Hand-over after the visit to the machine rental firm

They hire out small assembly and test stations and want a linear slide module with end stops to fit on them. It is unpowered: the hirer's own air cylinder pushes it. They expect to take 300 a year. It is a middle-priced product, bought to last through many hires.

**What it has to do**
- Carry 8 kN downward, spread evenly over the tool face, for 100 km of travel.
- Separately, take 152.5 N m in roll for 100 km, even when this comes from one downward force at mid-length over a side row of tooling screws.
- Give at least 40 mm of travel, cushioning included.
- At each end, stop 8 kg of tooling arriving at 0.7 m/s with 100 N still pushing, without a bounce. Heavier work is moved slowly and braked by the hirer's drive.
- Let the hirer shift each stopping point by at least 15 mm, in place.

**What it fits**
- Station frame: four 1/4 in socket screws, 69.85 mm apart across and 184.15 mm along the travel. The frame is open between the two rows, so nothing can be supported there.
- Tooling: 1/4-20 threads on a 101.6 mm square. The hirer makes the tooling, including any piece on it that our stops need to act on.

**Limits**
- 300 mm long, 130 mm wide and 90 mm high at any stop setting.
- Tool face no more than 60 mm above the frame.
- 3.5 kg, so that one person can hold it in place while bolting it down.

**How it is treated**
Dry but dusty workshops. Hirers knock the tooling sideways when loading, and set stops badly. The firm's mechanics want to change worn and damaged parts themselves with hand tools.

## Design

## What the frame leaves for travel

X is the travel, Y the width, Z the height above the frame. An end block stands on each row of frame screws. At 19.05 mm thick, the blocks leave 184.15 − 19.05 = 165.1 mm between them. The tooling threads are 101.6 mm apart, so a 114.3 mm carriage leaves 6.35 mm from thread centre to edge. That gives 50.8 mm between hard stops.

## Load cases

Four bearings, two on each shaft, with the shafts 38.1 mm apart:

- Even load: 8,000 / 4 = 2.0 kN each.
- Pure roll: 152.5 / 0.0381 / 2 = 2.0 kN each, up on one shaft and down on the other.
- One-sided force: 152.5 / 0.0508 = 3.0 kN. The near bearings take 2.0 + 3.0 / 4 = 2.75 kN each. This is the worst case.
- Stopping: ½ × (8 + 1.2) × 0.7² + 100 × 0.010 = 3.3 J over a 10 mm stroke.

Wider shaft spacing would ease the roll, but only 2.8 mm of metal lies between each shaft seat and the frame screw's hole.

## Bridging the gap

| Option | Verdict |
|---|---|
| Profile rails | Need a stiff beam across the opening, with accurately machined rail seats. More weight and work |
| Two separate shafts, closed bushings | Fewest pieces, but play in the end seats leaves the spacing loose, and each shaft bends alone under a side knock |
| Two shafts joined by a web, open bushings | Chosen |

Joined, the pair has about 17.5 times the sideways second moment of area of two loose shafts (226,000 against 12,900 mm⁴), as long as the joint does not slip. The web also sets the spacing: its width and the two flats, each held to ±0.005 mm, give ±0.015 mm.

The shafts are 19.03 mm. With free ends and 2.75 kN at each of two bushings 65.4 mm apart, the peak moment is 2,750 × (165.1 − 32.7)² / (2 × 165.1) = 146 N m. At a screw hole the section modulus is about 650 mm³, so the stress is 225 MPa. At the end of travel the shaft slopes 0.28° under the outer bushing, and the bushings align themselves by 0.5°. A 5/8 in shaft has about half the stiffness and would slope 0.57°.

## Joining web to hardened shafts

Welding would soften the hard skin beside the joint and bend finished shafts. I use eight No. 8 screws and two dowels, with the web clamped between ground flats. At 5.5 N m a screw clamps with 5.5 / (0.2 × 0.00417) = 6.6 kN, which holds about 1 kN by friction at 0.15. I estimate up to 820 N of shear per screw, still to be tested.

Screw heads sit in the outer sides of the shafts, between two ball paths. They lie only where the carriage or a block always covers them, and no wiper crosses them in use.

The web is 10 mm thick and clears the bushing's opening by about 0.9 mm a side. At 12 mm it would all but touch.

## Bushings that come out again

I buy double-track open ball bushings, 19.05 × 31.75 × 41.3 mm, ordered with 3.5 kN or more square to the opening. Taking 0.81 for uneven sharing:

- at 2.0 kN: (3.5 × 0.81 / 2.0)³ × 100 = 285 km
- at 2.75 kN: about 110 km

Each bushing slides up to a pin standing in its bore. A small screw seats its head in the carriage, so its tip turns the bushing true without squeezing it. A wiper behind a snap ring keeps dust off the shaft at each bore mouth; the slot for the web stays open.

## Stops above the tool face

A spring or rubber buffer hands much of the energy back as bounce. A hydraulic absorber, M12 × 1 with 4 J and 10 mm of stroke, covers the 3.3 J.

Set in the end blocks, absorbers would hit the carriage directly and need no striker. But their buttons still stand 8 mm out when bottomed. With flush noses that leaves 50.8 − 16 = 34.8 mm, under the 40 mm asked. Sinking the noses 2.6 mm into the blocks would restore the 40 mm, but an M12 hole above the web's slot would have only about 1 mm of metal above and below it.

So each absorber sits in a bracket on top of its block, 12.7 mm above the tool face, and meets a striker on the tooling. The carriage passes underneath. Set to bottom 1 mm before the carriage meets a block, they leave 48.8 mm. Two threads on the carriage's centre line take the striker.

The braking force is about 1.5 × 4 / 0.010 = 600 N. Dowels and two screws hold each bracket. It is separate from the block, so a damaged one comes off without opening the rail.

## Pieces and how they are made

| Piece | Material | Process at 300 sets a year |
|---|---|---|
| End blocks, a mirrored pair | aluminium 6061-T6 | milled from flat bar, anodised; both shaft seats bored from the inner face |
| Shaft, 2 | hardened shaft steel | flat and holes cut first, then round ground, flat ground last; blackened |
| Web | mild steel S235 | sawn flat bar, drilled through its edges, edges ground; blackened |
| Carriage | aluminium 6061-T6 | extruded with stock in bores and on top, sawn, machined, anodised |
| Bracket, 2 | aluminium 6061-T6 | milled from flat bar, left bright |
| Bushings, wipers, snap rings, absorbers, nuts, screws, pins | – | bought |

The blocks are mirrored because both carry a reference edge at the rear foot. The carriage fills about 343 of the 664 cm³ in its enclosing block, so milling from solid would waste nearly half. In steel it would add 1.8 kg and break the mass limit.

## Assembly and a mechanic's day

1. Press the dowels into the web, add the shafts and tighten the web screws on a surface plate.
2. Fit stop pins, bushings, their screws, the clamp screw, wipers and snap rings to the carriage.
3. Slide the carriage on to the rail.
4. Push on the end blocks up to their shoulders. Tighten the four rail screws from below to 10 N m. Each clamps with about 10 / (0.2 × 0.00635) = 7.9 kN, against at most 2.6 kN of lift at a seat.
5. Add dowels, brackets, absorbers and lock nuts.

An absorber is changed or reset in place with a 14 mm spanner and a screwdriver. For bushings, the unit comes off the frame and one block is pulled. There are no cables or hoses.

## Check against the brief

| Target | Verdict |
|---|---|
| 8 kN for 100 km | Met by calculation, 285 km; bushing rating to be confirmed by the supplier |
| 152.5 N m roll for 100 km | To be tested. Life works out at 110 km one-sided, but estimated ball pressure is right at the static limit. The supplier must first confirm the static rating square to the opening, or stronger bushings of the same size must be found, as the next size up does not fit at this shaft spacing |
| 40 mm travel | Met, 48.8 mm with a matching striker |
| Stop 8 kg at 0.7 m/s with 100 N | Energy met, 3.3 of 4 J; bounce to be tested |
| 15 mm stop adjustment | Met, 20 mm each end, with a centred striker 86 mm long |
| 300 × 130 × 90 mm | Met, 255 × 114.3 × 76.2 mm with both absorbers set furthest out |
| Tool face under 60 mm | Met, 54.0 mm |
| 3.5 kg | Met by estimate, 2.9 kg |
| Frame and tooling patterns | Met, 184.15 × 69.85 mm and 101.6 mm square |
| Dust, side knocks | To be tested |
| Badly set stops | Missed until collars limit the setting, as below |
| Hand-tool repair | Met for absorbers, brackets, wipers and bushings, the last two with the unit off the frame. Missed for a single worn shaft, which also needs a surface plate. I therefore sell shafts and web ready joined as one spare, which four rail screws hold; it costs more than a single shaft |
| Middle price | Not costed; pieces and assembly have to be priced at 300 a year before release |

Trade-offs I accept:

- The load and roll ratings do not hold together.
- Outside the striker, tooling in line with the absorbers must stay under 4 mm high.

Two faults that stay open:

- Too fast a hit goes through the bottomed absorber into its bracket before the carriage reaches the block. Bracket, dowels and screws have still to be worked out for that blow.
- Nothing stops an absorber from being screwed right out. It needs a removable collar at each end to limit the setting, which isn't in the model yet.

Two dangers I do not accept:

- With wiper drag alone, the carriage could slide on to a hand when the unit is tilted. A 1/4 in clamp screw in the middle of the tool face therefore locks it to the web whenever the unit is carried, bolted down or taken off. At 2 N m it presses with 2 / (0.2 × 0.00635) = 1.6 kN and holds about 240 N by friction at 0.15, twenty times the carriage's weight. Three turns bring it back up, before the tooling covers it.
- The gaps between carriage and blocks can pinch, and the brief promises no guard on the station. This need is missed until the station has one round slide, cylinder and tooling together, which vents the cylinder whenever it is opened for loading. Its size and its vent valve have to be worked out for the station, and the firm must agree to fit it.

The model below has no guard, and I will not release the slide without the firm's word on it.

design.py (build123d, millimetres) builds the pieces and their assembly, and ends with product, the parts list, where each made piece names the folder of its shop programs. Its other words: bodies: what moves as one, the first standing still; joins: how the copies of a body hold; joints: a tree, each at 0 in the pose drawn; after: joints that move first; holds_by: the pair that keeps a setting, or hand, or load; flexible: thin and springy; stops: copies that meet at the end of a range; springs: their two ends; order: each copy with the way it comes from, and how far; show: about six seconds of the product at work; stands: false if it is held, hung or bolted down; mounted: what a wall, door or bench holds; carries: the load of its use; yearly: how many are made in a year; spec: the ratings, loads, sizes and flows of such a product; tools: tool points with their payload; tolerances: datums, sizes and fits that matter, by piece.

FILE: design.py
"""Twin shaft web linear guide, 3/4 in shafts, flanged carriage, 8 in long, with two shock absorber stops."""
import math

from build123d import *


INCH = 25.4
LEAD_IN = 0.5  # on seats and bores
MOUTH = 0.3  # on tapped and reamed holes

# Threads: major diameter and pitch
QUARTER_D, QUARTER_PITCH = INCH / 4, INCH / 20  # 1/4-20 UNC
NO10_D, NO10_PITCH = 0.19 * INCH, INCH / 32  # No. 10-32 UNF
NO8_D, NO8_PITCH = 0.164 * INCH, INCH / 32  # No. 8-32 UNC
NO1_D, NO1_PITCH = 0.073 * INCH, INCH / 64  # No. 1-64 UNC
ABSORBER_D, ABSORBER_PITCH = 12, 1  # M12 x 1

# Rail
LENGTH = 8 * INCH
NOMINAL_D = 3 / 4 * INCH
SHAFT_D = NOMINAL_D - 0.02  # class L ball bushing shaft
SHAFT_LIMITS, SHAFT_RA = (0.749 * INCH, 0.7495 * INCH), 0.4
SHAFT_SPACING = 1.5 * INCH
SHAFT_Z = 9 / 8 * INCH
SHAFT_CHAMFER, SHAFT_CHAMFER_L = 0.3, 1  # lead-in for wipers, balls and seats
RAIL_RECESS = 1.6
RAIL_LENGTH = LENGTH - 2 * RAIL_RECESS
WEB_T = 10
WEB_W = 21  # between a flat on each shaft
SPACING_BAND = 0.005  # plus or minus, on the web's width and on each flat
BORE_POSITION, SEAT_POSITION = 0.02, 0.04  # zones of one carriage bore from the other, and of one seat from the other
FLAT_Y = (SHAFT_SPACING - WEB_W) / 2
# A shaft takes the heads at these places and the threads at the opposite ones. Carriage or block always covers them, and no wiper crosses them in use.
WEB_SCREW_X = (-23, -5, 14, 87)
WEB_SCREW_L, WEB_SCREW_HEAD_D, WEB_SCREW_KEY = 1.75 * INCH, 0.27 * INCH, 9 / 64 * INCH  # ASME B18.3
WEB_HOLE_D, WEB_BORE_D, WEB_BORE_DEPTH = 4.4, 7.1, 5.2  # the counterbore lies between two ball paths
WEB_DOWEL_D, WEB_DOWEL_L, WEB_DOWEL_X = 3 / 16 * INCH, 1.25 * INCH, 78  # ASME B18.8.2
WEB_DOWEL_PRESS_D, WEB_DOWEL_SLIP_D = WEB_DOWEL_D - 0.02, WEB_DOWEL_D + 0.02
WEB_DOWEL_ROOM, WEB_DOWEL_DRILL_D = 6.5, 4.6
SKIN_RELIEF, SHAFT_THREAD, SHAFT_DRILLED = 2, 12.2, 14.2  # threads begin under the hard skin

# End block
BLOCK_T = 3 / 4 * INCH
BLOCK_W = 3.5 * INCH
BLOCK_H = 2 * INCH
BLOCK_X = (LENGTH - BLOCK_T) / 2
BLOCK_CHAMFER = 1.6
LEDGE_W, LEDGE_H, LEDGE_SLOPE, LEDGE_R = 1.6, 8, 30, 6.5  # the reference edge at the foot of the rear side
SEAT_D = NOMINAL_D + 0.03  # F7
SEAT_Z = SHAFT_Z + (SEAT_D - SHAFT_D) / 2  # the shafts lie on the floors of their seats
SEAT_DEPTH = BLOCK_T - RAIL_RECESS
WINDOW_D = 17.8  # leaves a shoulder on which the shaft's end stops
NECK_H = 5 / 8 * INCH
MOUNT_SPACING = 2.75 * INCH
MOUNT_D, MOUNT_BORE_D = 7.1, 11  # for 1/4 in socket head screws, ASME B18.3
MOUNT_BORE_DEPTH = 7
# The rail screws draw the shafts down into the seats, the way that the load goes.
RAIL_SCREW_L, RAIL_SCREW_HEAD_D, RAIL_SCREW_KEY = 7 / 8 * INCH, 3 / 8 * INCH, 3 / 16 * INCH  # ASME B18.3
RAIL_HOLE_D, RAIL_SCREW_OUT = 6.7, 2  # outward of the block's middle, clear of the web screw
RAIL_SCREW_X = BLOCK_X + RAIL_SCREW_OUT

# Carriage
CARRIAGE_L = 4.5 * INCH
CARRIAGE_W = 4.5 * INCH
CARRIAGE_H = 2 * INCH
BODY_W = 3.5 * INCH
FLANGE_T = INCH / 2
FLANGE_CHAMFER = 1.6
CORNER_R = 1
GROOVE_W, GROOVE_DEPTH = 24, 1.5
BORE_D = 1.25 * INCH  # H7, housing bore of a 3/4 in ball bushing
STOP_PIN_L = INCH / 2  # pressed flush into the underside, it stands in the bore as a bushing's shoulder
SLOT_H = 17.5
TOOL_SPACING = 4 * INCH
STRIKER_SPACING = 2.5 * INCH
STRIKER_MOUTH_D = 7.5
STRIKER_THREAD, STRIKER_DRILLED = 10, 13
# Turned down on to the web, the clamp screw locks the carriage for carrying. It is drawn raised, as in use.
CLAMP_SCREW_L, CLAMP_SCREW_KEY, CLAMP_SCREW_SUNK = 5 / 8 * INCH, INCH / 8, 0.5  # ASME B18.3
TRAVEL = LENGTH - 2 * BLOCK_T - CARRIAGE_L
CARRIAGE_X = 13.5

# Absorber bracket
FOOT_W, FOOT_H = 2 * INCH, INCH / 2
BOSS_W, BOSS_H, BOSS_R, BOSS_ROOT_R = 17, INCH, 5, 1
ABSORBER_H = 5 / 8 * INCH
FOOT_SCREW_SPACING = 34
FOOT_HOLE_D, FOOT_SINK_D, FOOT_SINK_ANGLE = 5.2, 10.6, 82  # for No. 10 flat head socket screws, ASME B18.3
FOOT_SCREW_HEAD_D, FOOT_SCREW_KEY = 10.4, INCH / 8
FOOT_SINK_TAPER = 2 * math.tan(math.radians(FOOT_SINK_ANGLE / 2))
FOOT_SCREW_L = 7 / 8 * INCH
DOWEL_D, DOWEL_L, DOWEL_SPACING = INCH / 8, 3 / 8 * INCH, 16  # ASME B18.8.2
DOWEL_PRESS_D, DOWEL_SLIP_D = DOWEL_D - 0.03, DOWEL_D + 0.03
DOWEL_FLOAT = 1  # the bracket's second hole is a slot, so much longer
DOWEL_MOUTH_D = DOWEL_D + DOWEL_FLOAT + 2 * MOUTH
DOWEL_SUNK, DOWEL_ROOM = 5.5, 4.5  # reamed depths in block and bracket
DOWEL_DRILL_D, DOWEL_DRILL_PAST = 3, 1

# Open ball bushing, 3/4 x 1 1/4 x 1 5/8 in
BUSHING_L = 13 / 8 * INCH
GAP_W, GAP_FLARE = 7 / 16 * INCH, 30
RING_D, RING_BORE, RING_W = BORE_D - 0.01, 29.2, INCH / 4
SLEEVE_D, SLEEVE_END, CAGE_BORE = BORE_D - 0.05, 1.4, 19.8
SEGMENTS, SEGMENT_ANGLE, SEGMENT_SPAN, SEGMENT_END_D = 4, 72, 70, 28
HOOK_R, HOOK_W, HOOK_T = 12.6, 3, 1.8
PLATE_L, PLATE_W, PLATE_FOOT_R, PLATE_RELIEF = 30.5, 6.6, 11.4, 0.3
BALL_D, BALLS, BALL_PLAY = INCH / 8, 23, 0.1
LOADED_R, LOADED_ANGLE = (NOMINAL_D + BALL_D) / 2, 9
RETURN_R, RETURN_ANGLE = 12.8, 25
KEEPER_FROM_END = INCH / 8
# The screw's head seats in the carriage, so its tip clocks the bushing and can't squeeze it.
KEEPER_BORE_D = 3.3
KEEPER_L, KEEPER_HEAD_D, KEEPER_KEY, KEEPER_ENTERS = INCH / 4, 3, INCH / 16, 1.5  # ASME B18.3
KEEPER_Z = BORE_D / 2 - KEEPER_ENTERS + KEEPER_L
KEEPER_SEAT_D, KEEPER_SEAT_MOUTH = 2.2, 3.4  # the bushing's countersunk locating hole

# Wiper: it lies on a step in the bore's mouth, behind a snap ring
WIPER_W, WIPER_CASE_T, WIPER_CASE_BORE = 2, 0.5, 22
WIPER_SEAT_D = 21 / 16 * INCH
WIPER_D = WIPER_SEAT_D + 0.1  # the open case springs into its seat
WIPER_GAP = 0.1  # to the bushing
LIP_D, LIP_W = SHAFT_D - 2 * SHAFT_CHAMFER, 0.5  # free size: the shaft's lead-in spreads it
SNAP_T, SNAP_WALL, SNAP_GAP = 0.8, 2.2, 16
SNAP_GROOVE_D, SNAP_GROOVE_W, SNAP_LAND = 34.6, 0.9, 0.8
WIPER_SUNK = SNAP_LAND + SNAP_GROOVE_W
WIPER_DEPTH = WIPER_SUNK + WIPER_W
BUSHING_X = CARRIAGE_L / 2 - WIPER_DEPTH - WIPER_GAP - BUSHING_L / 2
STOP_PIN_X = BUSHING_X - (BUSHING_L + DOWEL_D) / 2
KEEPER_X = KEEPER_FROM_END - BUSHING_L / 2

# Shock absorber: lengths run back from its nose
ABSORBER_L, NOSE_L, TAIL_L, PLAIN_D = 52, 3, 7, 10.5
THREAD_DEPTH = 0.5
STROKE = 10
ROD_D, BUTTON_D, BUTTON_L, DIMPLE_D, DIMPLE_DEPTH = 3.2, 7.7, 8, 2.5, 0.5
ROD_IN_BUTTON = 6
RIM_D, RIM_T = 7, 1
CHAMBER_D, TUBE_FROM, TUBE_TO, TUBE_BORE, TUBE_FLAT = 8.5, 15, 46, 6.4, 0.4
THROTTLES, THROTTLE_D = 5, 0.4
FOAM_FROM, GUIDE_NECK_D, SEAL_FROM, SEAL_L, SEAL_D, SEAL_BORE = 7, 5.5, 3, 2, 6, 2.7
PISTON_L, ROD_PLAY, CHECK_BALL_D, CHECK_PORT_D = 6, 0.04, 2, 1.2
SPRING_D, SPRING_WIRE = 5.5, 0.6
SPRING_FROM = TUBE_FROM + PISTON_L
ADJUSTER_SUNK, ADJUSTER_SLOT = 0.3, 1
NUT_AF, NUT_T = 14, 4
NOSE_OUT = {"right": 17, "left": 10}  # as set by hand, from the bracket's inner face
NOSE_LEAST = NOSE_L + NUT_T  # the nut is still all on the thread
NOSE_MOST = ABSORBER_L - TAIL_L - 1.5 * ABSORBER_D  # 1.5 diameters of thread stay in the bracket
ABSORBER_Z = BLOCK_H + ABSORBER_H
INNER_X = BLOCK_X - BLOCK_T / 2
STOP_SHORT = 1  # an absorber bottoms so far before the carriage would meet the block


def across(spacing):
    """Two places side by side across the guide."""
    return [(0, -spacing / 2), (0, spacing / 2)]


# Hole patterns
SHAFT_CENTRES = [(-SHAFT_SPACING / 2, 0), (SHAFT_SPACING / 2, 0)]
TOOL_HOLES = [(x * TOOL_SPACING / 2, y * TOOL_SPACING / 2) for x, y in ((-1, -1), (1, -1), (1, 1), (-1, 1))]
STRIKER_HOLES = [(-STRIKER_SPACING / 2, 0), (STRIKER_SPACING / 2, 0)]
WEB_HEADS = [(x, 0) for x in WEB_SCREW_X]
WEB_THREADS = [(-x, 0) for x in WEB_SCREW_X]
WEB_DOWELS = [(-WEB_DOWEL_X, 0), (WEB_DOWEL_X, 0)]
RAIL_THREADS = [(-RAIL_SCREW_X, 0), (RAIL_SCREW_X, 0)]
RAIL_HOLES = [(RAIL_SCREW_OUT, y) for _, y in across(SHAFT_SPACING)]
STOP_PIN_HOLES = [(x, y) for _, y in across(SHAFT_SPACING) for x in (-STOP_PIN_X, STOP_PIN_X)]
# The bushings of the two shafts face opposite ways, so their screws are staggered.
KEEPER_HOLES = [(side * (x + KEEPER_X), side * SHAFT_SPACING / 2) for side in (1, -1) for x in (-BUSHING_X, BUSHING_X)]

ON_BASE = (Align.CENTER, Align.MIN)
HANGING = (Align.CENTER, Align.CENTER, Align.MAX)
STANDING = (Align.CENTER, Align.CENTER, Align.MIN)


def tap_drill(d, pitch):
    return round(d - pitch, 1)


def end_edges(part):
    """All edges of the two faces at the ends along X."""
    faces = part.faces().filter_by(Axis.X).sort_by(Axis.X)
    return faces[0].edges() + faces[-1].edges()


def half_section(*points):
    """An outline of (x, radius) points, to revolve about X."""
    with BuildSketch() as outline:
        Polygon(*points, align=None)
    return outline.sketch


def dog_bone(d, neck):
    """Two round seats on the shaft centres, joined by a slot for the web."""
    with BuildSketch() as opening:
        with Locations(*SHAFT_CENTRES):
            Circle(d / 2)
        Rectangle(SHAFT_SPACING, neck)
    return opening.sketch


def carriage_section(bore_d=BORE_D, top_stock=0):
    """The carriage's T section about the shaft centres. The extrusion has stock in its bores and on its lands."""
    top = CARRIAGE_H / 2
    with BuildSketch() as section:
        Rectangle(BODY_W, CARRIAGE_H)
        with Locations((0, top - FLANGE_T)):
            Rectangle(CARRIAGE_W, FLANGE_T + top_stock, align=ON_BASE)
        levels = section.vertices().group_by(Axis.Y)
        fillet(levels[0] + levels[1], CORNER_R)
        chamfer(section.vertices().group_by(Axis.Y)[-1], FLANGE_CHAMFER + top_stock)
        with Locations(*[(y, top + top_stock) for y, _ in SHAFT_CENTRES]):
            Trapezoid(GROOVE_W + 2 * top_stock, GROOVE_DEPTH + top_stock, 45, rotation=180, align=ON_BASE, mode=Mode.SUBTRACT)
        add(dog_bone(bore_d, SLOT_H), mode=Mode.SUBTRACT)
    return section.sketch


def make_carriage():
    with BuildPart() as carriage:
        with BuildSketch(Plane.YZ):
            add(carriage_section())
        extrude(amount=CARRIAGE_L / 2, both=True)
        # From each end: the wipers' seats and the snap rings' grooves
        for d, start, end in ((WIPER_SEAT_D, 0, WIPER_DEPTH), (SNAP_GROOVE_D, SNAP_LAND, WIPER_SUNK)):
            with BuildSketch(Plane.YZ.offset(CARRIAGE_L / 2 - end), Plane.YZ.offset(start - CARRIAGE_L / 2)), Locations(*SHAFT_CENTRES):
                Circle(d / 2)
            extrude(amount=end - start, mode=Mode.SUBTRACT)
        with Locations(*[Plane.YZ.rotated((0, 0, turn)).offset(CARRIAGE_L / 2 - WIPER_DEPTH) for turn in (0, 180)]), Locations(*SHAFT_CENTRES):
            Cone(BORE_D / 2, BORE_D / 2 + MOUTH, MOUTH, align=HANGING, mode=Mode.SUBTRACT)
        ends = carriage.faces().filter_by(Axis.X).sort_by(Axis.X)
        chamfer([edge for end in (ends[0], ends[-1]) for edge in end.inner_wires()[0].edges()], MOUTH)
        with Locations((0, 0, CARRIAGE_H / 2)):
            with Locations(*TOOL_HOLES):  # 1/4-20 UNC on a 4 in square
                CounterSinkHole(QUARTER_D / 2, QUARTER_D / 2 + MOUTH, FLANGE_T, 90)
            with Locations(*STRIKER_HOLES):
                CounterSinkHole(QUARTER_D / 2, STRIKER_MOUTH_D / 2, STRIKER_THREAD, 90)
                Hole(tap_drill(QUARTER_D, QUARTER_PITCH) / 2, STRIKER_DRILLED)
            CounterSinkHole(QUARTER_D / 2, QUARTER_D / 2 + MOUTH, CARRIAGE_H / 2, 90)  # clamp screw, through to the web's slot
            with Locations(*KEEPER_HOLES):
                CounterBoreHole(NO1_D / 2, KEEPER_BORE_D / 2, CARRIAGE_H / 2 - KEEPER_Z, CARRIAGE_H / 2)
        with Locations(Pos(0, 0, -CARRIAGE_H / 2) * Rot(180, 0, 0)), Locations(*STOP_PIN_HOLES):
            CounterSinkHole(DOWEL_PRESS_D / 2, DOWEL_D / 2 + MOUTH, CARRIAGE_H / 2, 90)
    return carriage.part


def make_shaft():
    half, radius = RAIL_LENGTH / 2, SHAFT_D / 2
    side = [(half, 0), (half, radius - SHAFT_CHAMFER), (half - SHAFT_CHAMFER_L, radius)]
    with BuildPart() as shaft:
        revolve(half_section(*side, *[(-x, r) for x, r in reversed(side)]).rotate(Axis.X, 180), Axis.X)
        split(bisect_by=Plane.XZ.offset(FLAT_Y), keep=Keep.BOTTOM)
        with Locations(Plane.XZ.offset(FLAT_Y)):
            with Locations(*WEB_THREADS):
                CounterBoreHole(NO8_D / 2, WEB_HOLE_D / 2, SKIN_RELIEF, SHAFT_THREAD)
                Hole(tap_drill(NO8_D, NO8_PITCH) / 2, SHAFT_DRILLED)
            with Locations(*WEB_DOWELS):
                CounterSinkHole(WEB_DOWEL_SLIP_D / 2, WEB_DOWEL_D / 2 + MOUTH, WEB_DOWEL_ROOM, 90)
                Hole(WEB_DOWEL_DRILL_D / 2, WEB_DOWEL_ROOM + DOWEL_DRILL_PAST)
        # The holes in the round have a lead-in for the wipers' lips, which cross them as the carriage is slid on
        with Locations(Pos(0, radius, 0) * Rot(-90, 0, 0)), Locations(*WEB_HEADS):
            CounterBoreHole(WEB_HOLE_D / 2, WEB_BORE_D / 2, WEB_BORE_DEPTH)
            CounterSinkHole(WEB_BORE_D / 2, WEB_BORE_D / 2 + LEAD_IN, WEB_BORE_DEPTH, 90)
        with Locations(Pos(0, 0, -radius) * Rot(180, 0, 0)), Locations(*RAIL_THREADS):
            CounterBoreHole(QUARTER_D / 2, RAIL_HOLE_D / 2, SKIN_RELIEF, SHAFT_THREAD)
            CounterSinkHole(RAIL_HOLE_D / 2, RAIL_HOLE_D / 2 + LEAD_IN, SKIN_RELIEF, 90)
            Hole(tap_drill(QUARTER_D, QUARTER_PITCH) / 2, SHAFT_DRILLED)
    return shaft.part


def make_web():
    with BuildPart() as web:
        Box(RAIL_LENGTH, WEB_W, WEB_T)
        with Locations(Plane.XZ), Locations(*WEB_HEADS, *WEB_THREADS):
            Hole(WEB_HOLE_D / 2)
        with Locations(*[Plane.XZ.rotated((0, 0, turn)).offset(WEB_W / 2) for turn in (0, 180)]), Locations(*WEB_DOWELS):
            CounterSinkHole(WEB_DOWEL_PRESS_D / 2, WEB_DOWEL_D / 2 + MOUTH, WEB_W, 90)
    return web.part


def make_end_block():
    side, foot = BLOCK_W / 2 - LEDGE_W, BLOCK_W / 2
    ledge_top = LEDGE_H + LEDGE_W / math.tan(math.radians(LEDGE_SLOPE))
    with BuildPart() as block:
        with BuildSketch(Plane.YZ) as outline:
            Polygon((-foot, 0), (foot, 0), (foot, LEDGE_H), (side, ledge_top), (side, BLOCK_H), (-foot, BLOCK_H), align=None)
            fillet(outline.vertices().group_by(Axis.Y)[2], LEDGE_R)
            chamfer(outline.vertices().group_by(Axis.Y)[-1], BLOCK_CHAMFER)
            with Locations((0, SEAT_Z)):
                add(dog_bone(WINDOW_D, NECK_H), mode=Mode.SUBTRACT)
        extrude(amount=BLOCK_T / 2, both=True)
        with BuildSketch(Plane.YZ.offset(-BLOCK_T / 2)), Locations((0, SEAT_Z)), Locations(*SHAFT_CENTRES):
            Circle(SEAT_D / 2)
        extrude(amount=SEAT_DEPTH, mode=Mode.SUBTRACT)
        chamfer(block.faces().sort_by(Axis.X)[0].inner_wires()[0].edges(), LEAD_IN)
        chamfer(block.faces().sort_by(Axis.X)[-1].inner_wires()[0].edges(), MOUTH)
        with Locations((0, 0, BLOCK_H)):
            with Locations(*across(MOUNT_SPACING)):
                CounterBoreHole(MOUNT_D / 2, MOUNT_BORE_D / 2, MOUNT_BORE_DEPTH)
            with Locations(*across(FOOT_SCREW_SPACING)):  # bracket screws
                CounterSinkHole(NO10_D / 2, NO10_D / 2 + MOUTH, BLOCK_H - SEAT_Z, 90)
            with Locations(*across(DOWEL_SPACING)):  # bracket dowels
                CounterSinkHole(DOWEL_PRESS_D / 2, DOWEL_D / 2 + MOUTH, DOWEL_SUNK, 90)
                Hole(DOWEL_DRILL_D / 2, DOWEL_SUNK + DOWEL_DRILL_PAST)
        with Locations(Rot(180, 0, 0)), Locations(*RAIL_HOLES):  # rail screws from below
            CounterBoreHole(RAIL_HOLE_D / 2, MOUNT_BORE_D / 2, MOUNT_BORE_DEPTH, SEAT_Z)
    return block.part


def make_left_end_block():
    right = make_end_block()
    with BuildPart() as block:  # both reference edges lie at the rear
        mirror(right, Plane.XZ)
    return block.part


def make_bracket():
    with BuildPart() as bracket:
        with BuildSketch(Plane.YZ) as outline:
            Rectangle(FOOT_W, FOOT_H, align=ON_BASE)
            Rectangle(BOSS_W, BOSS_H, align=ON_BASE)
            fillet(outline.vertices().group_by(Axis.Y)[-1], BOSS_R)
            fillet(outline.vertices().group_by(Axis.Y)[1].sort_by(Axis.X)[1:-1], BOSS_ROOT_R)
        extrude(amount=BLOCK_T / 2, both=True)
        with Locations(Plane.YZ.offset(BLOCK_T / 2)), Locations((0, ABSORBER_H)):
            CounterSinkHole(ABSORBER_D / 2, ABSORBER_D / 2 + MOUTH, BLOCK_T, 90)
        with Locations((0, 0, FOOT_H)), Locations(*across(FOOT_SCREW_SPACING)):
            CounterSinkHole(FOOT_HOLE_D / 2, FOOT_SINK_D / 2, FOOT_H, FOOT_SINK_ANGLE)
        with Locations(Rot(180, 0, 0)), Locations(*across(DOWEL_SPACING)):  # dowels
            CounterSinkHole(DOWEL_SLIP_D / 2, DOWEL_MOUTH_D / 2, DOWEL_ROOM, 90)
            Hole(DOWEL_DRILL_D / 2, DOWEL_ROOM + DOWEL_DRILL_PAST)
        with BuildSketch(), Locations(across(DOWEL_SPACING)[1]):
            SlotCenterToCenter(DOWEL_FLOAT, DOWEL_SLIP_D, rotation=90)
        extrude(amount=DOWEL_ROOM, mode=Mode.SUBTRACT)
    return bracket.part


# Bought: screws and dowels


def hexagon(across_flats, plane):
    with BuildSketch(plane) as shape:
        RegularPolygon(across_flats / 2, 6, major_radius=False)
    return shape.sketch


def make_bracket_screw():
    with BuildPart() as screw:
        Cylinder(NO10_D / 2, FOOT_SCREW_L, align=HANGING)
        chamfer(screw.edges().sort_by(Axis.Z)[0], NO10_PITCH / 2)
        Cone(NO10_D / 2, FOOT_SCREW_HEAD_D / 2, (FOOT_SCREW_HEAD_D - NO10_D) / FOOT_SINK_TAPER, align=HANGING)
        extrude(hexagon(FOOT_SCREW_KEY, Plane.XY), -NO10_D / 2, mode=Mode.SUBTRACT)
    return screw.part


def cap_screw(d, pitch, length, head_d, key):
    with BuildPart() as screw:
        Cylinder(d / 2, length, align=HANGING)
        Cylinder(head_d / 2, d, align=STANDING)
        chamfer(screw.edges().sort_by(Axis.Z)[0], 0.75 * pitch)
        chamfer(screw.edges().sort_by(Axis.Z)[-1], pitch / 2)
        extrude(hexagon(key, Plane.XY.offset(d)), -d / 2, mode=Mode.SUBTRACT)
    return screw.part


def make_rail_screw():
    return cap_screw(QUARTER_D, QUARTER_PITCH, RAIL_SCREW_L, RAIL_SCREW_HEAD_D, RAIL_SCREW_KEY)


def make_web_screw():
    return cap_screw(NO8_D, NO8_PITCH, WEB_SCREW_L, WEB_SCREW_HEAD_D, WEB_SCREW_KEY)


def make_bushing_screw():
    return cap_screw(NO1_D, NO1_PITCH, KEEPER_L, KEEPER_HEAD_D, KEEPER_KEY)


def make_clamp_screw():
    with BuildPart() as screw:
        Cylinder(QUARTER_D / 2, CLAMP_SCREW_L, align=HANGING)
        chamfer(screw.edges().filter_by(GeomType.CIRCLE), QUARTER_PITCH / 2)
        extrude(hexagon(CLAMP_SCREW_KEY, Plane.XY), -QUARTER_D / 2, mode=Mode.SUBTRACT)
    return screw.part


def dowel_pin(d, length):
    with BuildPart() as dowel:
        Cylinder(d / 2, length, align=STANDING)
        chamfer(dowel.edges().filter_by(GeomType.CIRCLE), MOUTH)
    return dowel.part


def make_dowel():
    return dowel_pin(DOWEL_D, DOWEL_L)


def make_stop_pin():
    return dowel_pin(DOWEL_D, STOP_PIN_L)


def make_web_dowel():
    return dowel_pin(WEB_DOWEL_D, WEB_DOWEL_L)


# Bought: open ball bushing and wiper, along X with the gap toward -Y


def tube_section(start, end, bore, d):
    return half_section((start, bore / 2), (end, bore / 2), (end, d / 2), (start, d / 2))


def web_gap():
    """The flared opening through which the web passes."""
    root = math.sqrt(NOMINAL_D**2 - GAP_W**2) / 2
    flare = math.tan(math.radians(GAP_FLARE))
    inner, outer = GAP_W / 2 - root * flare, GAP_W / 2 + (BORE_D - root) * flare
    with BuildSketch(Plane.YZ) as gap:
        Polygon((0, -inner), (0, inner), (-BORE_D, outer), (-BORE_D, -outer), align=None)
    return gap.sketch


def ball_track():
    """The plane of one oval ball track, through its loaded run and its return run, and the distance between these."""
    loaded = Vector(0, LOADED_R, 0).rotate(Axis.X, LOADED_ANGLE)
    back = Vector(0, RETURN_R, 0).rotate(Axis.X, RETURN_ANGLE)
    return Plane((loaded + back) / 2, x_dir=(1, 0, 0), z_dir=(back - loaded).cross(Vector(1, 0, 0))), (back - loaded).length


def make_bushing_sleeve():
    end = -BUSHING_L / 2
    with BuildPart() as sleeve:
        revolve(tube_section(end, -RING_W / 2, CAGE_BORE, SLEEVE_D), Axis.X)
        chamfer(sleeve.faces().sort_by(Axis.X)[0].edges(), LEAD_IN)
        revolve(tube_section(end + SLEEVE_END, 0, 0, RING_BORE), Axis.X, mode=Mode.SUBTRACT)
        extrude(web_gap(), BUSHING_L, both=True, mode=Mode.SUBTRACT)
        with BuildSketch(Plane.YZ.offset(end)):  # windows for the segments' hooks
            with PolarLocations(HOOK_R, SEGMENTS, -SEGMENT_ANGLE * (SEGMENTS - 1) / 2, SEGMENT_ANGLE * SEGMENTS):
                Rectangle(HOOK_T, HOOK_W)
        extrude(amount=SLEEVE_END, mode=Mode.SUBTRACT)
        with Locations((KEEPER_X, 0, SLEEVE_D / 2)):  # locating hole
            CounterSinkHole(KEEPER_SEAT_D / 2, KEEPER_SEAT_MOUTH / 2, SLEEVE_D / 2, 90)
    return sleeve.part


def make_bushing_ring():
    with BuildPart() as ring:
        revolve(tube_section(-RING_W / 2, RING_W / 2, RING_BORE, RING_D), Axis.X)
        extrude(web_gap(), RING_W, both=True, mode=Mode.SUBTRACT)
    return ring.part


def make_bushing_segment():
    plane, span = ball_track()
    half, track_w = BUSHING_L / 2 - SLEEVE_END, BALL_D + BALL_PLAY
    with BuildPart() as segment:
        revolve(tube_section(-half, half, CAGE_BORE, RING_BORE).rotate(Axis.X, -SEGMENT_SPAN / 2), Axis.X, SEGMENT_SPAN)
        for start, end in ((-half, -PLATE_L / 2), (PLATE_L / 2, half)):  # its ends lie clear under the locating hole
            revolve(tube_section(start, end, SEGMENT_END_D, BORE_D).rotate(Axis.X, 180), Axis.X, mode=Mode.SUBTRACT)
        with Locations((0, HOOK_R, 0)):
            Box(BUSHING_L - 2 * LEAD_IN, HOOK_T, HOOK_W)
        with BuildSketch(plane.offset(-track_w / 2)):
            SlotCenterToCenter(PLATE_L, span + track_w)
            SlotCenterToCenter(PLATE_L, span - track_w, mode=Mode.SUBTRACT)
        track = extrude(amount=RING_BORE / 2, mode=Mode.PRIVATE).solid()
        track = track.fillet(BALL_D / 4, track.faces().sort_by(Axis(plane.origin, plane.z_dir))[0].edges())
        add([track, track.mirror(Plane.XY)], mode=Mode.SUBTRACT)
        with Locations((0, PLATE_FOOT_R, 0)):  # window for the load plate
            Box(PLATE_L, RING_BORE, PLATE_W, align=(Align.CENTER, Align.MIN, Align.CENTER), mode=Mode.SUBTRACT)
    return segment.part


def make_bushing_plate():
    crown, back = RING_BORE / 2, RING_BORE / 2 - PLATE_RELIEF
    with BuildPart() as plate:
        with BuildSketch(Plane.YZ):
            with Locations((PLATE_FOOT_R, 0)):
                Rectangle(crown, PLATE_W, align=(Align.MIN, Align.CENTER))
            with PolarLocations(LOADED_R, 2, -LOADED_ANGLE, 4 * LOADED_ANGLE):
                Circle(BALL_D / 2, mode=Mode.SUBTRACT)
        extrude(amount=PLATE_L / 2, both=True)
        # The crown on its back rocks in the ring, so that the bushing aligns itself.
        side = [(PLATE_L / 2, 0), (PLATE_L / 2, back), (RING_W, back), (RING_W / 4, crown)]
        revolve(half_section(*side, *[(-x, r) for x, r in reversed(side)]).rotate(Axis.X, 180), Axis.X, mode=Mode.INTERSECT)
    return plate.part


def make_bushing_balls():
    plane, span = ball_track()
    oval = SlotCenterToCenter(PLATE_L, span).wire()
    with BuildPart() as circuit:  # one circuit's balls as a chain
        with Locations(plane), Locations(*[oval.position_at(k / BALLS) for k in range(BALLS)]):
            Sphere(BALL_D / 2)
    return circuit.part


def make_wiper_case():
    with BuildPart() as case:
        revolve(tube_section(-WIPER_W, 0, WIPER_CASE_BORE, WIPER_D), Axis.X)
        chamfer(case.faces().sort_by(Axis.X)[0].outer_wire().edges(), MOUTH)
        revolve(tube_section(-WIPER_W, -WIPER_CASE_T, 0, WIPER_D - 2 * WIPER_CASE_T), Axis.X, mode=Mode.SUBTRACT)
        extrude(web_gap(), WIPER_W, both=True, mode=Mode.SUBTRACT)
    return case.part


def make_wiper_lip():
    outer, heel, edge = WIPER_D / 2 - WIPER_CASE_T, WIPER_CASE_BORE / 2, LIP_D / 2
    with BuildPart() as lip:
        revolve(half_section((-WIPER_W, outer), (-WIPER_W, heel + LIP_W), (-LIP_W, edge), (0, edge), (-WIPER_CASE_T, heel), (-WIPER_CASE_T, outer)), Axis.X)
        extrude(web_gap(), WIPER_W, both=True, mode=Mode.SUBTRACT)
    return lip.part


def make_snap_ring():
    with BuildPart() as ring:
        revolve(tube_section(0, SNAP_T, SNAP_GROOVE_D - 2 * SNAP_WALL, SNAP_GROOVE_D), Axis.X)
        Box(2 * SNAP_T, SNAP_GROOVE_D, SNAP_GAP, align=(Align.CENTER, Align.MAX, Align.CENTER), mode=Mode.SUBTRACT)
    return ring.part


# Bought: shock absorber, its nose on the origin and its button toward -X


def make_absorber_body():
    plain, crest, root = PLAIN_D / 2, ABSORBER_D / 2, ABSORBER_D / 2 - THREAD_DEPTH
    tooth = ((1 / 8, root), (3 / 8, crest), (5 / 8, crest), (7 / 8, root))
    turns = [(x + part * ABSORBER_PITCH, r) for x in range(NOSE_L, ABSORBER_L - TAIL_L, ABSORBER_PITCH) for part, r in tooth]
    with BuildPart() as body:
        revolve(half_section((0, RIM_D / 2), (0, plain), (NOSE_L, plain), *turns, (ABSORBER_L - TAIL_L, plain), (ABSORBER_L, plain), (ABSORBER_L, RIM_D / 2)), Axis.X)
        chamfer(end_edges(body).group_by(SortBy.RADIUS)[-1], LEAD_IN)
        revolve(tube_section(RIM_T, TUBE_TO, 0, CHAMBER_D), Axis.X, mode=Mode.SUBTRACT)
        with Locations((ABSORBER_L - ADJUSTER_SUNK, 0, 0)):  # screwdriver slot across the tail
            Box(2 * ADJUSTER_SLOT, ADJUSTER_SLOT, ABSORBER_D, mode=Mode.SUBTRACT)
    return body.part


def make_absorber_guide():
    with BuildPart() as guide:
        revolve(tube_section(RIM_T, TUBE_FROM, ROD_D + ROD_PLAY, CHAMBER_D), Axis.X)
        revolve(tube_section(FOAM_FROM, TUBE_FROM, GUIDE_NECK_D, CHAMBER_D), Axis.X, mode=Mode.SUBTRACT)
        revolve(tube_section(SEAL_FROM, SEAL_FROM + SEAL_L, 0, SEAL_D), Axis.X, mode=Mode.SUBTRACT)
    return guide.part


def make_absorber_seal():
    with BuildPart() as seal:
        revolve(tube_section(SEAL_FROM, SEAL_FROM + SEAL_L, SEAL_BORE, SEAL_D), Axis.X)
    return seal.part


def make_absorber_foam():
    with BuildPart() as foam:
        revolve(tube_section(FOAM_FROM, TUBE_FROM, GUIDE_NECK_D, CHAMBER_D), Axis.X)
    return foam.part


def make_absorber_tube():
    with BuildPart() as tube:
        with BuildSketch(Plane.YZ.offset(TUBE_FROM)):
            Circle(CHAMBER_D / 2)
            RegularPolygon(CHAMBER_D / 2 - TUBE_FLAT, 3, major_radius=False, rotation=-90, mode=Mode.INTERSECT)  # three oil ways
            Circle(TUBE_BORE / 2, mode=Mode.SUBTRACT)
        extrude(amount=TUBE_TO - TUBE_FROM)
        with Locations((SPRING_FROM + STROKE / 2, 0, CHAMBER_D / 2)), GridLocations(STROKE / THROTTLES, 0, THROTTLES, 1):
            Hole(THROTTLE_D / 2, CHAMBER_D / 2)  # the piston covers them one by one
    return tube.part


def make_absorber_adjuster():
    with BuildPart() as adjuster:
        revolve(tube_section(TUBE_TO, ABSORBER_L - ADJUSTER_SUNK, 0, RIM_D), Axis.X)
        with Locations((ABSORBER_L - ADJUSTER_SUNK, 0, 0)):
            Box(2 * ADJUSTER_SLOT, ADJUSTER_SLOT, RIM_D, mode=Mode.SUBTRACT)
    return adjuster.part


def make_absorber_spring():
    with BuildPart() as spring:
        Cylinder(SPRING_D / 2, TUBE_TO - SPRING_FROM, align=STANDING)
        Hole(SPRING_D / 2 - SPRING_WIRE)
    return spring.part


def make_absorber_rod():
    with BuildPart() as rod:
        revolve(tube_section(-STROKE - ROD_IN_BUTTON, TUBE_FROM, 0, ROD_D), Axis.X)
        revolve(tube_section(TUBE_FROM, SPRING_FROM, 0, GUIDE_NECK_D), Axis.X)
        revolve(tube_section(SPRING_FROM - PISTON_L / 2, SPRING_FROM, 0, TUBE_BORE - ROD_PLAY), Axis.X)
        # The check valve in the piston: the ball's pocket, its port and the cross hole
        revolve(tube_section(SPRING_FROM - CHECK_BALL_D, SPRING_FROM, 0, CHECK_BALL_D + BALL_PLAY), Axis.X, mode=Mode.SUBTRACT)
        revolve(tube_section(TUBE_FROM + PISTON_L / 4, SPRING_FROM, 0, CHECK_PORT_D), Axis.X, mode=Mode.SUBTRACT)
        with Locations((TUBE_FROM + PISTON_L / 4, 0, 0)):
            Hole(CHECK_BALL_D / 2)
    return rod.part


def make_absorber_ball():
    seated = SPRING_FROM - CHECK_BALL_D + math.sqrt(CHECK_BALL_D**2 - CHECK_PORT_D**2) / 2
    with BuildPart() as ball:
        with Locations((seated, 0, 0)):
            Sphere(CHECK_BALL_D / 2)
    return ball.part


def make_absorber_button():
    tip = -STROKE - BUTTON_L
    with BuildPart() as button:
        revolve(tube_section(tip, -STROKE, 0, BUTTON_D), Axis.X)
        fillet(end_edges(button), LEAD_IN)
        revolve(tube_section(-STROKE - ROD_IN_BUTTON, -STROKE, 0, ROD_D), Axis.X, mode=Mode.SUBTRACT)
        revolve(half_section((tip, 0), (tip + DIMPLE_DEPTH, 0), (tip, DIMPLE_D / 2)), Axis.X, mode=Mode.SUBTRACT)
    return button.part


def make_lock_nut():
    flat = NUT_AF / 2
    peak = flat + NUT_T / 2 / math.tan(math.radians(30))
    with BuildPart() as nut:
        extrude(hexagon(NUT_AF, Plane.YZ), -NUT_T)
        revolve(half_section((0, ABSORBER_D / 2), (0, flat), (-NUT_T / 2, peak), (-NUT_T, flat), (-NUT_T, ABSORBER_D / 2)), Axis.X, mode=Mode.INTERSECT)
    return nut.part

# Places. The left end is the right end turned half round, and the front shaft is the rear one turned likewise.
HALF_TURNS = [Rot(0, 0, 0), Rot(0, 0, 180)]
END_FOR_END = [Rot(0, 0, 0), Rot(0, 180, 0)]
AT_RAIL = Pos(0, 0, SHAFT_Z)
AT_CARRIAGE = Pos(CARRIAGE_X, 0, SHAFT_Z)
ON_SHAFTS = [turn * Pos(0, SHAFT_SPACING / 2, 0) for turn in HALF_TURNS]
AT_BLOCKS = [turn * Pos(BLOCK_X, 0, 0) for turn in HALF_TURNS]
AT_BRACKETS = [block * Pos(0, 0, BLOCK_H) for block in AT_BLOCKS]
AT_WEB_SCREWS = [AT_RAIL * shaft * Pos(x, SHAFT_D / 2 - WEB_BORE_DEPTH, 0) * Rot(-90, 0, 0) for shaft in ON_SHAFTS for x in WEB_SCREW_X]
AT_WEB_DOWELS = [AT_RAIL * Pos(x, -WEB_DOWEL_L / 2, 0) * Rot(-90, 0, 0) for x, _ in WEB_DOWELS]
AT_RAIL_SCREWS = [block * Pos(x, y, MOUNT_BORE_DEPTH) * Rot(180, 0, 0) for block in AT_BLOCKS for x, y in RAIL_HOLES]
AT_BRACKET_SCREWS = [bracket * Pos(x, y, FOOT_H - (FOOT_SINK_D - FOOT_SCREW_HEAD_D) / FOOT_SINK_TAPER) for bracket in AT_BRACKETS for x, y in across(FOOT_SCREW_SPACING)]
AT_DOWELS = [bracket * Pos(x, y, -DOWEL_SUNK) for bracket in AT_BRACKETS for x, y in across(DOWEL_SPACING)]
AT_STOP_PINS = [AT_CARRIAGE * Pos(x, y, -CARRIAGE_H / 2) for x, y in STOP_PIN_HOLES]
AT_BUSHINGS = [AT_CARRIAGE * shaft * Pos(x, 0, 0) for shaft in ON_SHAFTS for x in (-BUSHING_X, BUSHING_X)]
AT_SLEEVES = [bushing * flip for bushing in AT_BUSHINGS for flip in END_FOR_END]
AT_SEGMENTS = [bushing * Rot(SEGMENT_ANGLE * (k - (SEGMENTS - 1) / 2), 0, 0) for bushing in AT_BUSHINGS for k in range(SEGMENTS)]
AT_CIRCUITS = [segment * flip for segment in AT_SEGMENTS for flip in END_FOR_END]
AT_KEEPERS = [AT_CARRIAGE * Pos(x, y, KEEPER_Z) for x, y in KEEPER_HOLES]
AT_CLAMP_SCREW = AT_CARRIAGE * Pos(0, 0, CARRIAGE_H / 2 - CLAMP_SCREW_SUNK)
AT_WIPERS = [AT_CARRIAGE * shaft * flip * Pos(CARRIAGE_L / 2 - WIPER_SUNK, 0, 0) for shaft in ON_SHAFTS for flip in reversed(END_FOR_END)]
AT_NUTS = [turn * Pos(INNER_X, 0, ABSORBER_Z) for turn in HALF_TURNS]
AT_ABSORBERS = [nut * Pos(-out, 0, 0) for nut, out in zip(AT_NUTS, NOSE_OUT.values())]

if __name__ == "__main__":
    end_block, shaft, web, carriage, bracket = make_end_block(), make_shaft(), make_web(), make_carriage(), make_bracket()
    rail_screw, bracket_screw, bushing_screw, dowel = make_rail_screw(), make_bracket_screw(), make_bushing_screw(), make_dowel()
    left_end_block, web_screw, web_dowel, stop_pin, snap_ring = make_left_end_block(), make_web_screw(), make_web_dowel(), make_stop_pin(), make_snap_ring()
    sleeve, ring, segment, plate, balls = make_bushing_sleeve(), make_bushing_ring(), make_bushing_segment(), make_bushing_plate(), make_bushing_balls()
    wiper_case, wiper_lip, lock_nut, clamp_screw = make_wiper_case(), make_wiper_lip(), make_lock_nut(), make_clamp_screw()
    body, guide, seal, foam, tube = make_absorber_body(), make_absorber_guide(), make_absorber_seal(), make_absorber_foam(), make_absorber_tube()
    adjuster, spring, rod, ball, button = make_absorber_adjuster(), make_absorber_spring(), make_absorber_rod(), make_absorber_ball(), make_absorber_button()
    assembly = Compound(children=[
        AT_BLOCKS[0] * end_block,  # End block-1
        AT_BLOCKS[1] * left_end_block,  # Left end block-1
        *[AT_RAIL * place * shaft for place in ON_SHAFTS],  # Shaft
        AT_RAIL * web,  # Web-1
        *[place * web_dowel for place in AT_WEB_DOWELS],  # Web dowel
        *[place * web_screw for place in AT_WEB_SCREWS],  # Web screw
        *[place * rail_screw for place in AT_RAIL_SCREWS],  # Rail screw
        AT_CARRIAGE * carriage,  # Carriage-1
        *[place * stop_pin for place in AT_STOP_PINS],  # Stop pin
        *[place * sleeve for place in AT_SLEEVES],  # Bushing sleeve
        *[place * ring for place in AT_BUSHINGS],  # Bushing ring
        *[place * segment for place in AT_SEGMENTS],  # Bushing segment
        *[place * plate for place in AT_SEGMENTS],  # Bushing plate
        *[place * balls for place in AT_CIRCUITS],  # Bushing balls
        *[place * bushing_screw for place in AT_KEEPERS],  # Bushing screw
        AT_CLAMP_SCREW * clamp_screw,  # Clamp screw-1
        *[place * wiper_case for place in AT_WIPERS],  # Wiper case
        *[place * wiper_lip for place in AT_WIPERS],  # Wiper lip
        *[place * snap_ring for place in AT_WIPERS],  # Snap ring
        *[place * dowel for place in AT_DOWELS],  # Dowel
        *[place * bracket for place in AT_BRACKETS],  # Bracket
        *[place * bracket_screw for place in AT_BRACKET_SCREWS],  # Bracket screw
        *[place * body for place in AT_ABSORBERS],  # Absorber body
        *[place * guide for place in AT_ABSORBERS],  # Absorber guide
        *[place * seal for place in AT_ABSORBERS],  # Absorber seal
        *[place * foam for place in AT_ABSORBERS],  # Absorber foam
        *[place * tube for place in AT_ABSORBERS],  # Absorber tube
        *[place * adjuster for place in AT_ABSORBERS],  # Absorber adjuster
        *[place * Pos(SPRING_FROM, 0, 0) * Rot(0, 90, 0) * spring for place in AT_ABSORBERS],  # Absorber spring
        *[place * rod for place in AT_ABSORBERS],  # Absorber rod
        *[place * ball for place in AT_ABSORBERS],  # Absorber ball
        *[place * button for place in AT_ABSORBERS],  # Absorber button
        *[place * lock_nut for place in AT_NUTS],  # Lock nut
    ])

# A bushing takes 2 kN at the rated load or roll, and 2.75 kN when the roll comes from one force on a flange; all of it square to the gap.
BUSHING = ("open linear ball bearing 19.05 x 31.75 x 41.3 (3/4 in double-track ball bushing), self-aligning 0.5 deg, "
           "5 kN dynamic for 100 km, 3.5 kN or more square to the gap, greased")
WIPER = "open wiper seal for a 3/4 in shaft, 33.4 x 2, NBR lip in a steel case"
ABSORBER = "hydraulic shock absorber M12x1, stroke 10, 4 J, spring return 5 to 11 N, with button"
BUSHING_PARTS = {"Bushing sleeve": 2, "Bushing ring": 1, "Bushing segment": SEGMENTS, "Bushing plate": SEGMENTS, "Bushing balls": 2 * SEGMENTS}
WIPER_PARTS = {"Wiper case": 1, "Wiper lip": 1}
PLUNGER_PARTS = {"Absorber rod": 1, "Absorber ball": 1, "Absorber button": 1}
CYLINDER_PARTS = {f"Absorber {part}": 1 for part in ("body", "guide", "seal", "foam", "tube", "adjuster", "spring")}
TO_LEFT, TO_RIGHT = -TRAVEL / 2 - CARRIAGE_X, TRAVEL / 2 - CARRIAGE_X
TOOL_Z = SHAFT_Z + CARRIAGE_H / 2
RATED_N, ROLL_NM = 8000, 152.5  # dynamic ratings, for 100 km of travel
BRAKING_N = 600  # 1.5 x the mean force of 4 J over the stroke
ENDS = [(1, "right", 1), (2, "left", -1)]  # number, side, and the way outward along X
BLOCKS = {1: "End block-1", 2: "Left end block-1"}
MOUTHS = [(1, -1), (2, 1), (3, 1), (4, -1)]  # the carriage's bore mouths likewise


def copies(name, *numbers):
    return [f"{name}-{n}" for n in numbers]


def unit(parts, n):
    """The copies that make up the nth bought unit of a kind."""
    return [f"{name}-{(n - 1) * count + k + 1}" for name, count in parts.items() for k in range(count)]


def thread(d, pitch, start, end, male=True):
    return [{"male": male, "d": d, "pitch": pitch, "from": start, "to": end}]


def bore_pair(face, d, z, zone):
    """Tolerances of two bores on the shaft centres: the second lies in a zone from the seating face and the first."""
    first, second = [[0, y + math.copysign(d / 2, y), z] for y, _ in SHAFT_CENTRES]
    return {"datums": [face, first], "features": [{"at": second, "position": zone}]}


def screwed(mm):
    """The turn, in degrees, that moves an absorber or its nut so far."""
    return 360 * mm / ABSORBER_PITCH


def on_absorber(n, x):
    return list((AT_ABSORBERS[n - 1] * Pos(x, 0, 0)).position)


# The striker is part of the user's tooling. As the absorbers are set, its faces lie 33.15 right and 40.15 left of the carriage's middle;
# beyond them, tooling in line with the absorbers stays under 4 high
STRIKER_FACES = {n: on_absorber(n, -BUTTON_L)[0] - way * (TRAVEL / 2 - STOP_SHORT) for n, _, way in ENDS}


def striking(n, pressed):
    """The travel at which the striker has pressed the nth absorber in so far."""
    return on_absorber(n, pressed - STROKE - BUTTON_L)[0] - STRIKER_FACES[n] - CARRIAGE_X


product = {
    "name": "Twin shaft web linear slide with shock absorber end stops",
    "yearly": 300,
    "pieces": {
        "End block": {"folder": "end_block", "material": "aluminium 6061-T6", "finish": "#302f2d anodised"},
        "Left end block": {"folder": "left_end_block", "material": "aluminium 6061-T6", "finish": "#302f2d anodised"},
        "Shaft": {"folder": "shaft", "material": "hardened shaft steel", "finish": "blackened steel"},  # sold induction hardened and tempered, 60 HRC or more
        "Web": {"folder": "web", "material": "mild steel S235", "finish": "blackened steel"},
        "Carriage": {"folder": "carriage", "material": "aluminium 6061-T6", "finish": "#302f2d anodised"},
        "Bracket": {"folder": "bracket", "material": "aluminium 6061-T6", "finish": "aluminium"},
        "Rail screw": {"bought": "socket head cap screw 1/4-20 x 7/8, ASME B18.3, with locking patch", "material": "alloy steel", "finish": "blackened steel", "grams": 7.5,
                       "threads": thread(QUARTER_D, QUARTER_PITCH, [0, 0, 0], [0, 0, -RAIL_SCREW_L])},
        "Web screw": {"bought": "socket head cap screw No. 8-32 x 1 3/4, ASME B18.3, with locking patch", "material": "alloy steel", "finish": "blackened steel", "grams": 5,
                      "threads": thread(NO8_D, NO8_PITCH, [0, 0, -WEB_SCREW_L / 2], [0, 0, -WEB_SCREW_L])},
        "Web dowel": {"bought": "hardened dowel pin 3/16 x 1 1/4 in, ASME B18.8.2", "material": "alloy steel", "finish": "steel", "grams": 4.4},
        "Bushing screw": {"bought": "socket head cap screw No. 1-64 x 1/4, ASME B18.3, with locking patch", "material": "alloy steel", "finish": "blackened steel", "grams": 0.2,
                          "threads": thread(NO1_D, NO1_PITCH, [0, 0, 0], [0, 0, -KEEPER_L])},
        "Clamp screw": {"bought": "socket set screw 1/4-20 x 5/8, flat point, ASME B18.3, with locking patch", "material": "alloy steel", "finish": "blackened steel", "grams": 3.2,
                        "threads": thread(QUARTER_D, QUARTER_PITCH, [0, 0, 0], [0, 0, -CLAMP_SCREW_L])},
        "Bracket screw": {"bought": "flat head socket cap screw No. 10-32 x 7/8, ASME B18.3, with locking patch", "material": "alloy steel", "finish": "blackened steel", "grams": 3.3,
                          "threads": thread(NO10_D, NO10_PITCH, [0, 0, -NO10_D], [0, 0, -FOOT_SCREW_L])},
        "Dowel": {"bought": "hardened dowel pin 1/8 x 3/8 in, ASME B18.8.2", "material": "alloy steel", "finish": "steel", "grams": 0.6},
        "Stop pin": {"bought": "hardened dowel pin 1/8 x 1/2 in, ASME B18.8.2", "material": "alloy steel", "finish": "steel", "grams": 0.8},
        "Bushing sleeve": {"bought": BUSHING, "material": "acetal (POM)", "finish": "black plastic", "grams": 2.9},
        "Bushing ring": {"bought": BUSHING, "material": "bearing steel 100Cr6", "finish": "steel", "grams": 5},
        "Bushing segment": {"bought": BUSHING, "material": "acetal (POM)", "finish": "grey plastic", "grams": 1},
        "Bushing plate": {"bought": BUSHING, "material": "bearing steel 100Cr6", "finish": "steel", "grams": 3.2},
        "Bushing balls": {"bought": BUSHING, "material": "bearing steel 100Cr6", "finish": "chrome", "grams": 3},
        "Wiper case": {"bought": WIPER, "material": "steel DC01", "finish": "blackened steel", "grams": 2},
        "Wiper lip": {"bought": WIPER, "material": "rubber NBR", "finish": "black rubber", "grams": 1},
        "Snap ring": {"bought": "internal snap ring (circlip without lugs) for a 1 5/16 in bore, section 2.2 x 0.8, 35.5 free, open 16 as fitted", "material": "spring steel", "finish": "blackened steel",
                      "grams": 1.2, "flexible": True},
        "Absorber body": {"bought": ABSORBER, "material": "steel", "finish": "blackened steel", "grams": 19,
                          "threads": thread(ABSORBER_D, ABSORBER_PITCH, [NOSE_L, 0, 0], [ABSORBER_L - TAIL_L, 0, 0])},
        "Absorber guide": {"bought": ABSORBER, "material": "phosphor bronze", "finish": "bronze", "grams": 3.3},
        "Absorber seal": {"bought": ABSORBER, "material": "rubber NBR", "finish": "black rubber", "grams": 0.1},
        "Absorber foam": {"bought": ABSORBER, "material": "foam", "finish": "black rubber", "grams": 0.1},
        "Absorber tube": {"bought": ABSORBER, "material": "steel", "finish": "steel", "grams": 5.3},
        "Absorber adjuster": {"bought": ABSORBER, "material": "steel", "finish": "blackened steel", "grams": 1.7},
        "Absorber spring": {"bought": ABSORBER, "material": "spring steel", "finish": "steel", "grams": 0.7},
        "Absorber rod": {"bought": ABSORBER, "material": "stainless steel 420", "finish": "chrome", "grams": 3.2},
        "Absorber ball": {"bought": ABSORBER, "material": "bearing steel 100Cr6", "finish": "chrome", "grams": 0.03},
        "Absorber button": {"bought": ABSORBER, "material": "steel", "finish": "blackened steel", "grams": 2.4},
        "Lock nut": {"bought": "shock absorber lock nut M12x1, 14 across flats", "material": "steel", "finish": "blackened steel", "grams": 2,
                     "threads": thread(ABSORBER_D, ABSORBER_PITCH, [0, 0, 0], [-NUT_T, 0, 0], male=False)},
    },
    "bodies": {
        "frame": ["End block-1"],
        "carriage": ["Carriage-1", "Clamp screw-1", *[copy for n in (1, 2, 3, 4) for copy in unit(BUSHING_PARTS | WIPER_PARTS | {"Bushing screw": 1, "Stop pin": 1, "Snap ring": 1}, n)]],
        **{f"{side} cylinder": unit(CYLINDER_PARTS, n) for n, side, _ in ENDS},
        **{f"{side} nut": [f"Lock nut-{n}"] for n, side, _ in ENDS},
        **{f"{side} plunger": unit(PLUNGER_PARTS, n) for n, side, _ in ENDS},
    },
    "joins": [
        *[[pin, "Web-1", "press"] for pin in copies("Web dowel", 1, 2)],
        *[[pin, "Carriage-1", "press"] for pin in copies("Stop pin", 1, 2, 3, 4)],
        # A wiper's light press only keeps it from turning: the step and the snap ring hold it endwise.
        *[[case, "Carriage-1", "press"] for case in copies("Wiper case", 1, 2, 3, 4)],
        *[[ring, "Carriage-1", "snap"] for ring in copies("Snap ring", 1, 2, 3, 4)],
        *[[pin, block, "press"] for n, block in BLOCKS.items() for pin in copies("Dowel", 2 * n - 1, 2 * n)],
    ],
    # A bare axis: the host machine's actuator moves the carriage, and the tooling bolted to it meets the buttons.
    # It has no supply, cable, board or sensor; guards and the stop button are the host's.
    "joints": [
        {"name": "travel", "type": "slide", "on": "frame", "moves": "carriage", "at": [CARRIAGE_X, 0, SHAFT_Z], "axis": [1, 0, 0], "range": [TO_LEFT, TO_RIGHT]},
        # Each stop is set by screwing its absorber through the bracket, once the nut is run back; the nut then locks it.
        # The ranges are those in use, 20 mm of setting: nothing stops absorber and nut from being screwed right off
        *[{"name": f"{side} setting", "type": "screw", "on": "frame", "moves": f"{side} cylinder", "at": on_absorber(n, NOSE_OUT[side]), "axis": [way, 0, 0], "pitch": ABSORBER_PITCH,
           "range": [screwed(NOSE_OUT[side] - NOSE_MOST), screwed(NOSE_OUT[side] - NOSE_LEAST)], "after": {f"{side} lock": screwed(NOSE_LEAST - NOSE_OUT[side])},
           "holds_by": [f"Lock nut-{n}", f"Bracket-{n}"]} for n, side, way in ENDS],
        *[{"name": f"{side} lock", "type": "screw", "on": f"{side} cylinder", "moves": f"{side} nut", "at": on_absorber(n, NOSE_OUT[side]), "axis": [way, 0, 0], "pitch": ABSORBER_PITCH,
           "range": [screwed(NOSE_LEAST - NOSE_OUT[side]), 0]} for n, side, way in ENDS],
        *[{"name": f"{side} absorber", "type": "slide", "on": f"{side} cylinder", "moves": f"{side} plunger", "at": on_absorber(n, 0), "axis": [way, 0, 0], "range": [0, STROKE]}
          for n, side, way in ENDS],
    ],
    "stops": [
        {"joint": "travel", "at": TO_RIGHT, "between": ["Carriage-1", BLOCKS[1]]},
        {"joint": "travel", "at": TO_LEFT, "between": ["Carriage-1", BLOCKS[2]]},
        *[{"joint": f"{side} lock", "at": 0, "between": [f"Lock nut-{n}", f"Bracket-{n}"]} for n, side, _ in ENDS],
        *[{"joint": f"{side} absorber", "at": 0, "between": [f"Absorber rod-{n}", f"Absorber guide-{n}"]} for n, side, _ in ENDS],
        *[{"joint": f"{side} absorber", "at": STROKE, "between": [f"Absorber button-{n}", f"Absorber body-{n}"]} for n, side, _ in ENDS],
    ],
    "springs": [{"copy": f"Absorber spring-{n}", "from": [f"{side} plunger", on_absorber(n, SPRING_FROM)], "to": [f"{side} cylinder", on_absorber(n, TUBE_TO)]} for n, side, _ in ENDS],
    "order": [
        {"put": ["Web-1"]},
        {"put": copies("Web dowel", 1, 2), "from": [0, 1, 0], "travel": 35},
        {"put": ["Shaft-1"], "from": [0, 1, 0], "travel": 20},
        {"put": ["Shaft-2"], "from": [0, -1, 0], "travel": 20},
        {"put": copies("Web screw", 1, 2, 3, 4), "from": [0, 1, 0], "travel": 55},  # 5.5 N m
        {"put": copies("Web screw", 5, 6, 7, 8), "from": [0, -1, 0], "travel": 55},
        {"group": "carriage", "steps": [
            {"put": ["Carriage-1"]},
            {"put": copies("Stop pin", 1, 2, 3, 4), "from": [0, 0, -1], "travel": 20},
            # Each bushing goes in to its pin, the edges of its gap in line with the slot's walls; the screw's tip centres it.
            *[{"put": unit(BUSHING_PARTS, n), "from": [way, 0, 0], "travel": 55} for n, way in MOUTHS],
            {"put": copies("Bushing screw", 1, 2, 3, 4), "from": [0, 0, 1], "travel": 20},  # 0.3 N m
            {"put": ["Clamp screw-1"], "from": [0, 0, 1], "travel": 20},
            *[{"put": unit(WIPER_PARTS, n), "from": [way, 0, 0], "travel": 15} for n, way in MOUTHS],
            *[{"put": [f"Snap ring-{n}"], "from": [way, 0, 0], "travel": 15} for n, way in MOUTHS],
        ]},
        {"put": ["@carriage"], "from": [1, 0, 0], "travel": 160},
        *[{"put": [BLOCKS[n]], "from": [way, 0, 0], "travel": 30} for n, _, way in ENDS],
        {"put": copies("Rail screw", 1, 2, 3, 4), "from": [0, 0, -1], "travel": 35},  # 10 N m
        {"put": copies("Dowel", 1, 2, 3, 4), "from": [0, 0, 1], "travel": 15},
        {"put": copies("Bracket", 1, 2), "from": [0, 0, 1], "travel": 20},
        {"put": copies("Bracket screw", 1, 2, 3, 4), "from": [0, 0, 1], "travel": 40},
        *[{"put": unit(CYLINDER_PARTS | PLUNGER_PARTS, n), "from": [way, 0, 0], "travel": 65} for n, _, way in ENDS],
        *[{"put": [f"Lock nut-{n}"], "from": [-way, 0, 0], "travel": 45} for n, _, way in ENDS],
    ],
    "show": [
        {"move": {"travel": striking(2, 0)}, "seconds": 0.8},
        {"move": {"travel": striking(2, STROKE), "left absorber": STROKE}, "seconds": 1},
        {"move": {"travel": striking(2, 0), "left absorber": 0}, "seconds": 0.7},
        {"move": {"travel": striking(1, 0)}, "seconds": 1},
        {"move": {"travel": striking(1, STROKE), "right absorber": STROKE}, "seconds": 1},
        {"move": {"travel": 0, "right absorber": 0}, "seconds": 1.2},
    ],
    # The rail's spacing must match the carriage's bores within the bushings' play, and the blocks' seats within theirs.
    "tolerances": {
        "Shaft": {"datums": [[0, 0, SHAFT_D / 2], [RAIL_LENGTH / 2, 0, 0]],
                  "features": [{"at": [0, 0, SHAFT_D / 2], "size": [round(limit - SHAFT_D, 4) for limit in SHAFT_LIMITS], "ra": SHAFT_RA},
                               {"at": [0, -FLAT_Y, 0], "place": SPACING_BAND}]},
        "Web": {"datums": [[0, -WEB_W / 2, 0], *[[x, 0, 0] for x, _ in WEB_DOWELS]], "features": [{"at": [0, WEB_W / 2, 0], "place": SPACING_BAND}]},
        "Carriage": bore_pair([0, 0, CARRIAGE_H / 2], BORE_D, 0, BORE_POSITION),
        **{block: bore_pair([0, 0, 0], SEAT_D, SEAT_Z, SEAT_POSITION) for block in ("End block", "Left end block")},
    },
    "tools": [{"on": "Carriage-1", "at": [CARRIAGE_X, 0, TOOL_Z], "payload_kg": round(RATED_N / 9.81)}],
    "carries": [{"on": ["Carriage-1"], "newtons": RATED_N}],
    "stands": False,
    "mounted": list(BLOCKS.values()),
    "spec": {
        "size": [None, CARRIAGE_W, BLOCK_H + BOSS_H],
        "grams": 2900,
        "mates": [["Carriage-1", "1/4-20"], ["Carriage-1", f"holes {TOOL_SPACING:g}"]],
        "loads": [
            {"on": "Carriage-1", "newtons": 1000 * ROLL_NM / (TOOL_SPACING / 2), "way": [0, 0, -1], "at": [CARRIAGE_X, TOOL_SPACING / 2, TOOL_Z]},
            *[{"on": f"Absorber body-{n}", "newtons": BRAKING_N, "way": [way, 0, 0], "at": on_absorber(n, 0)} for n, _, way in ENDS],
        ],
    },
}
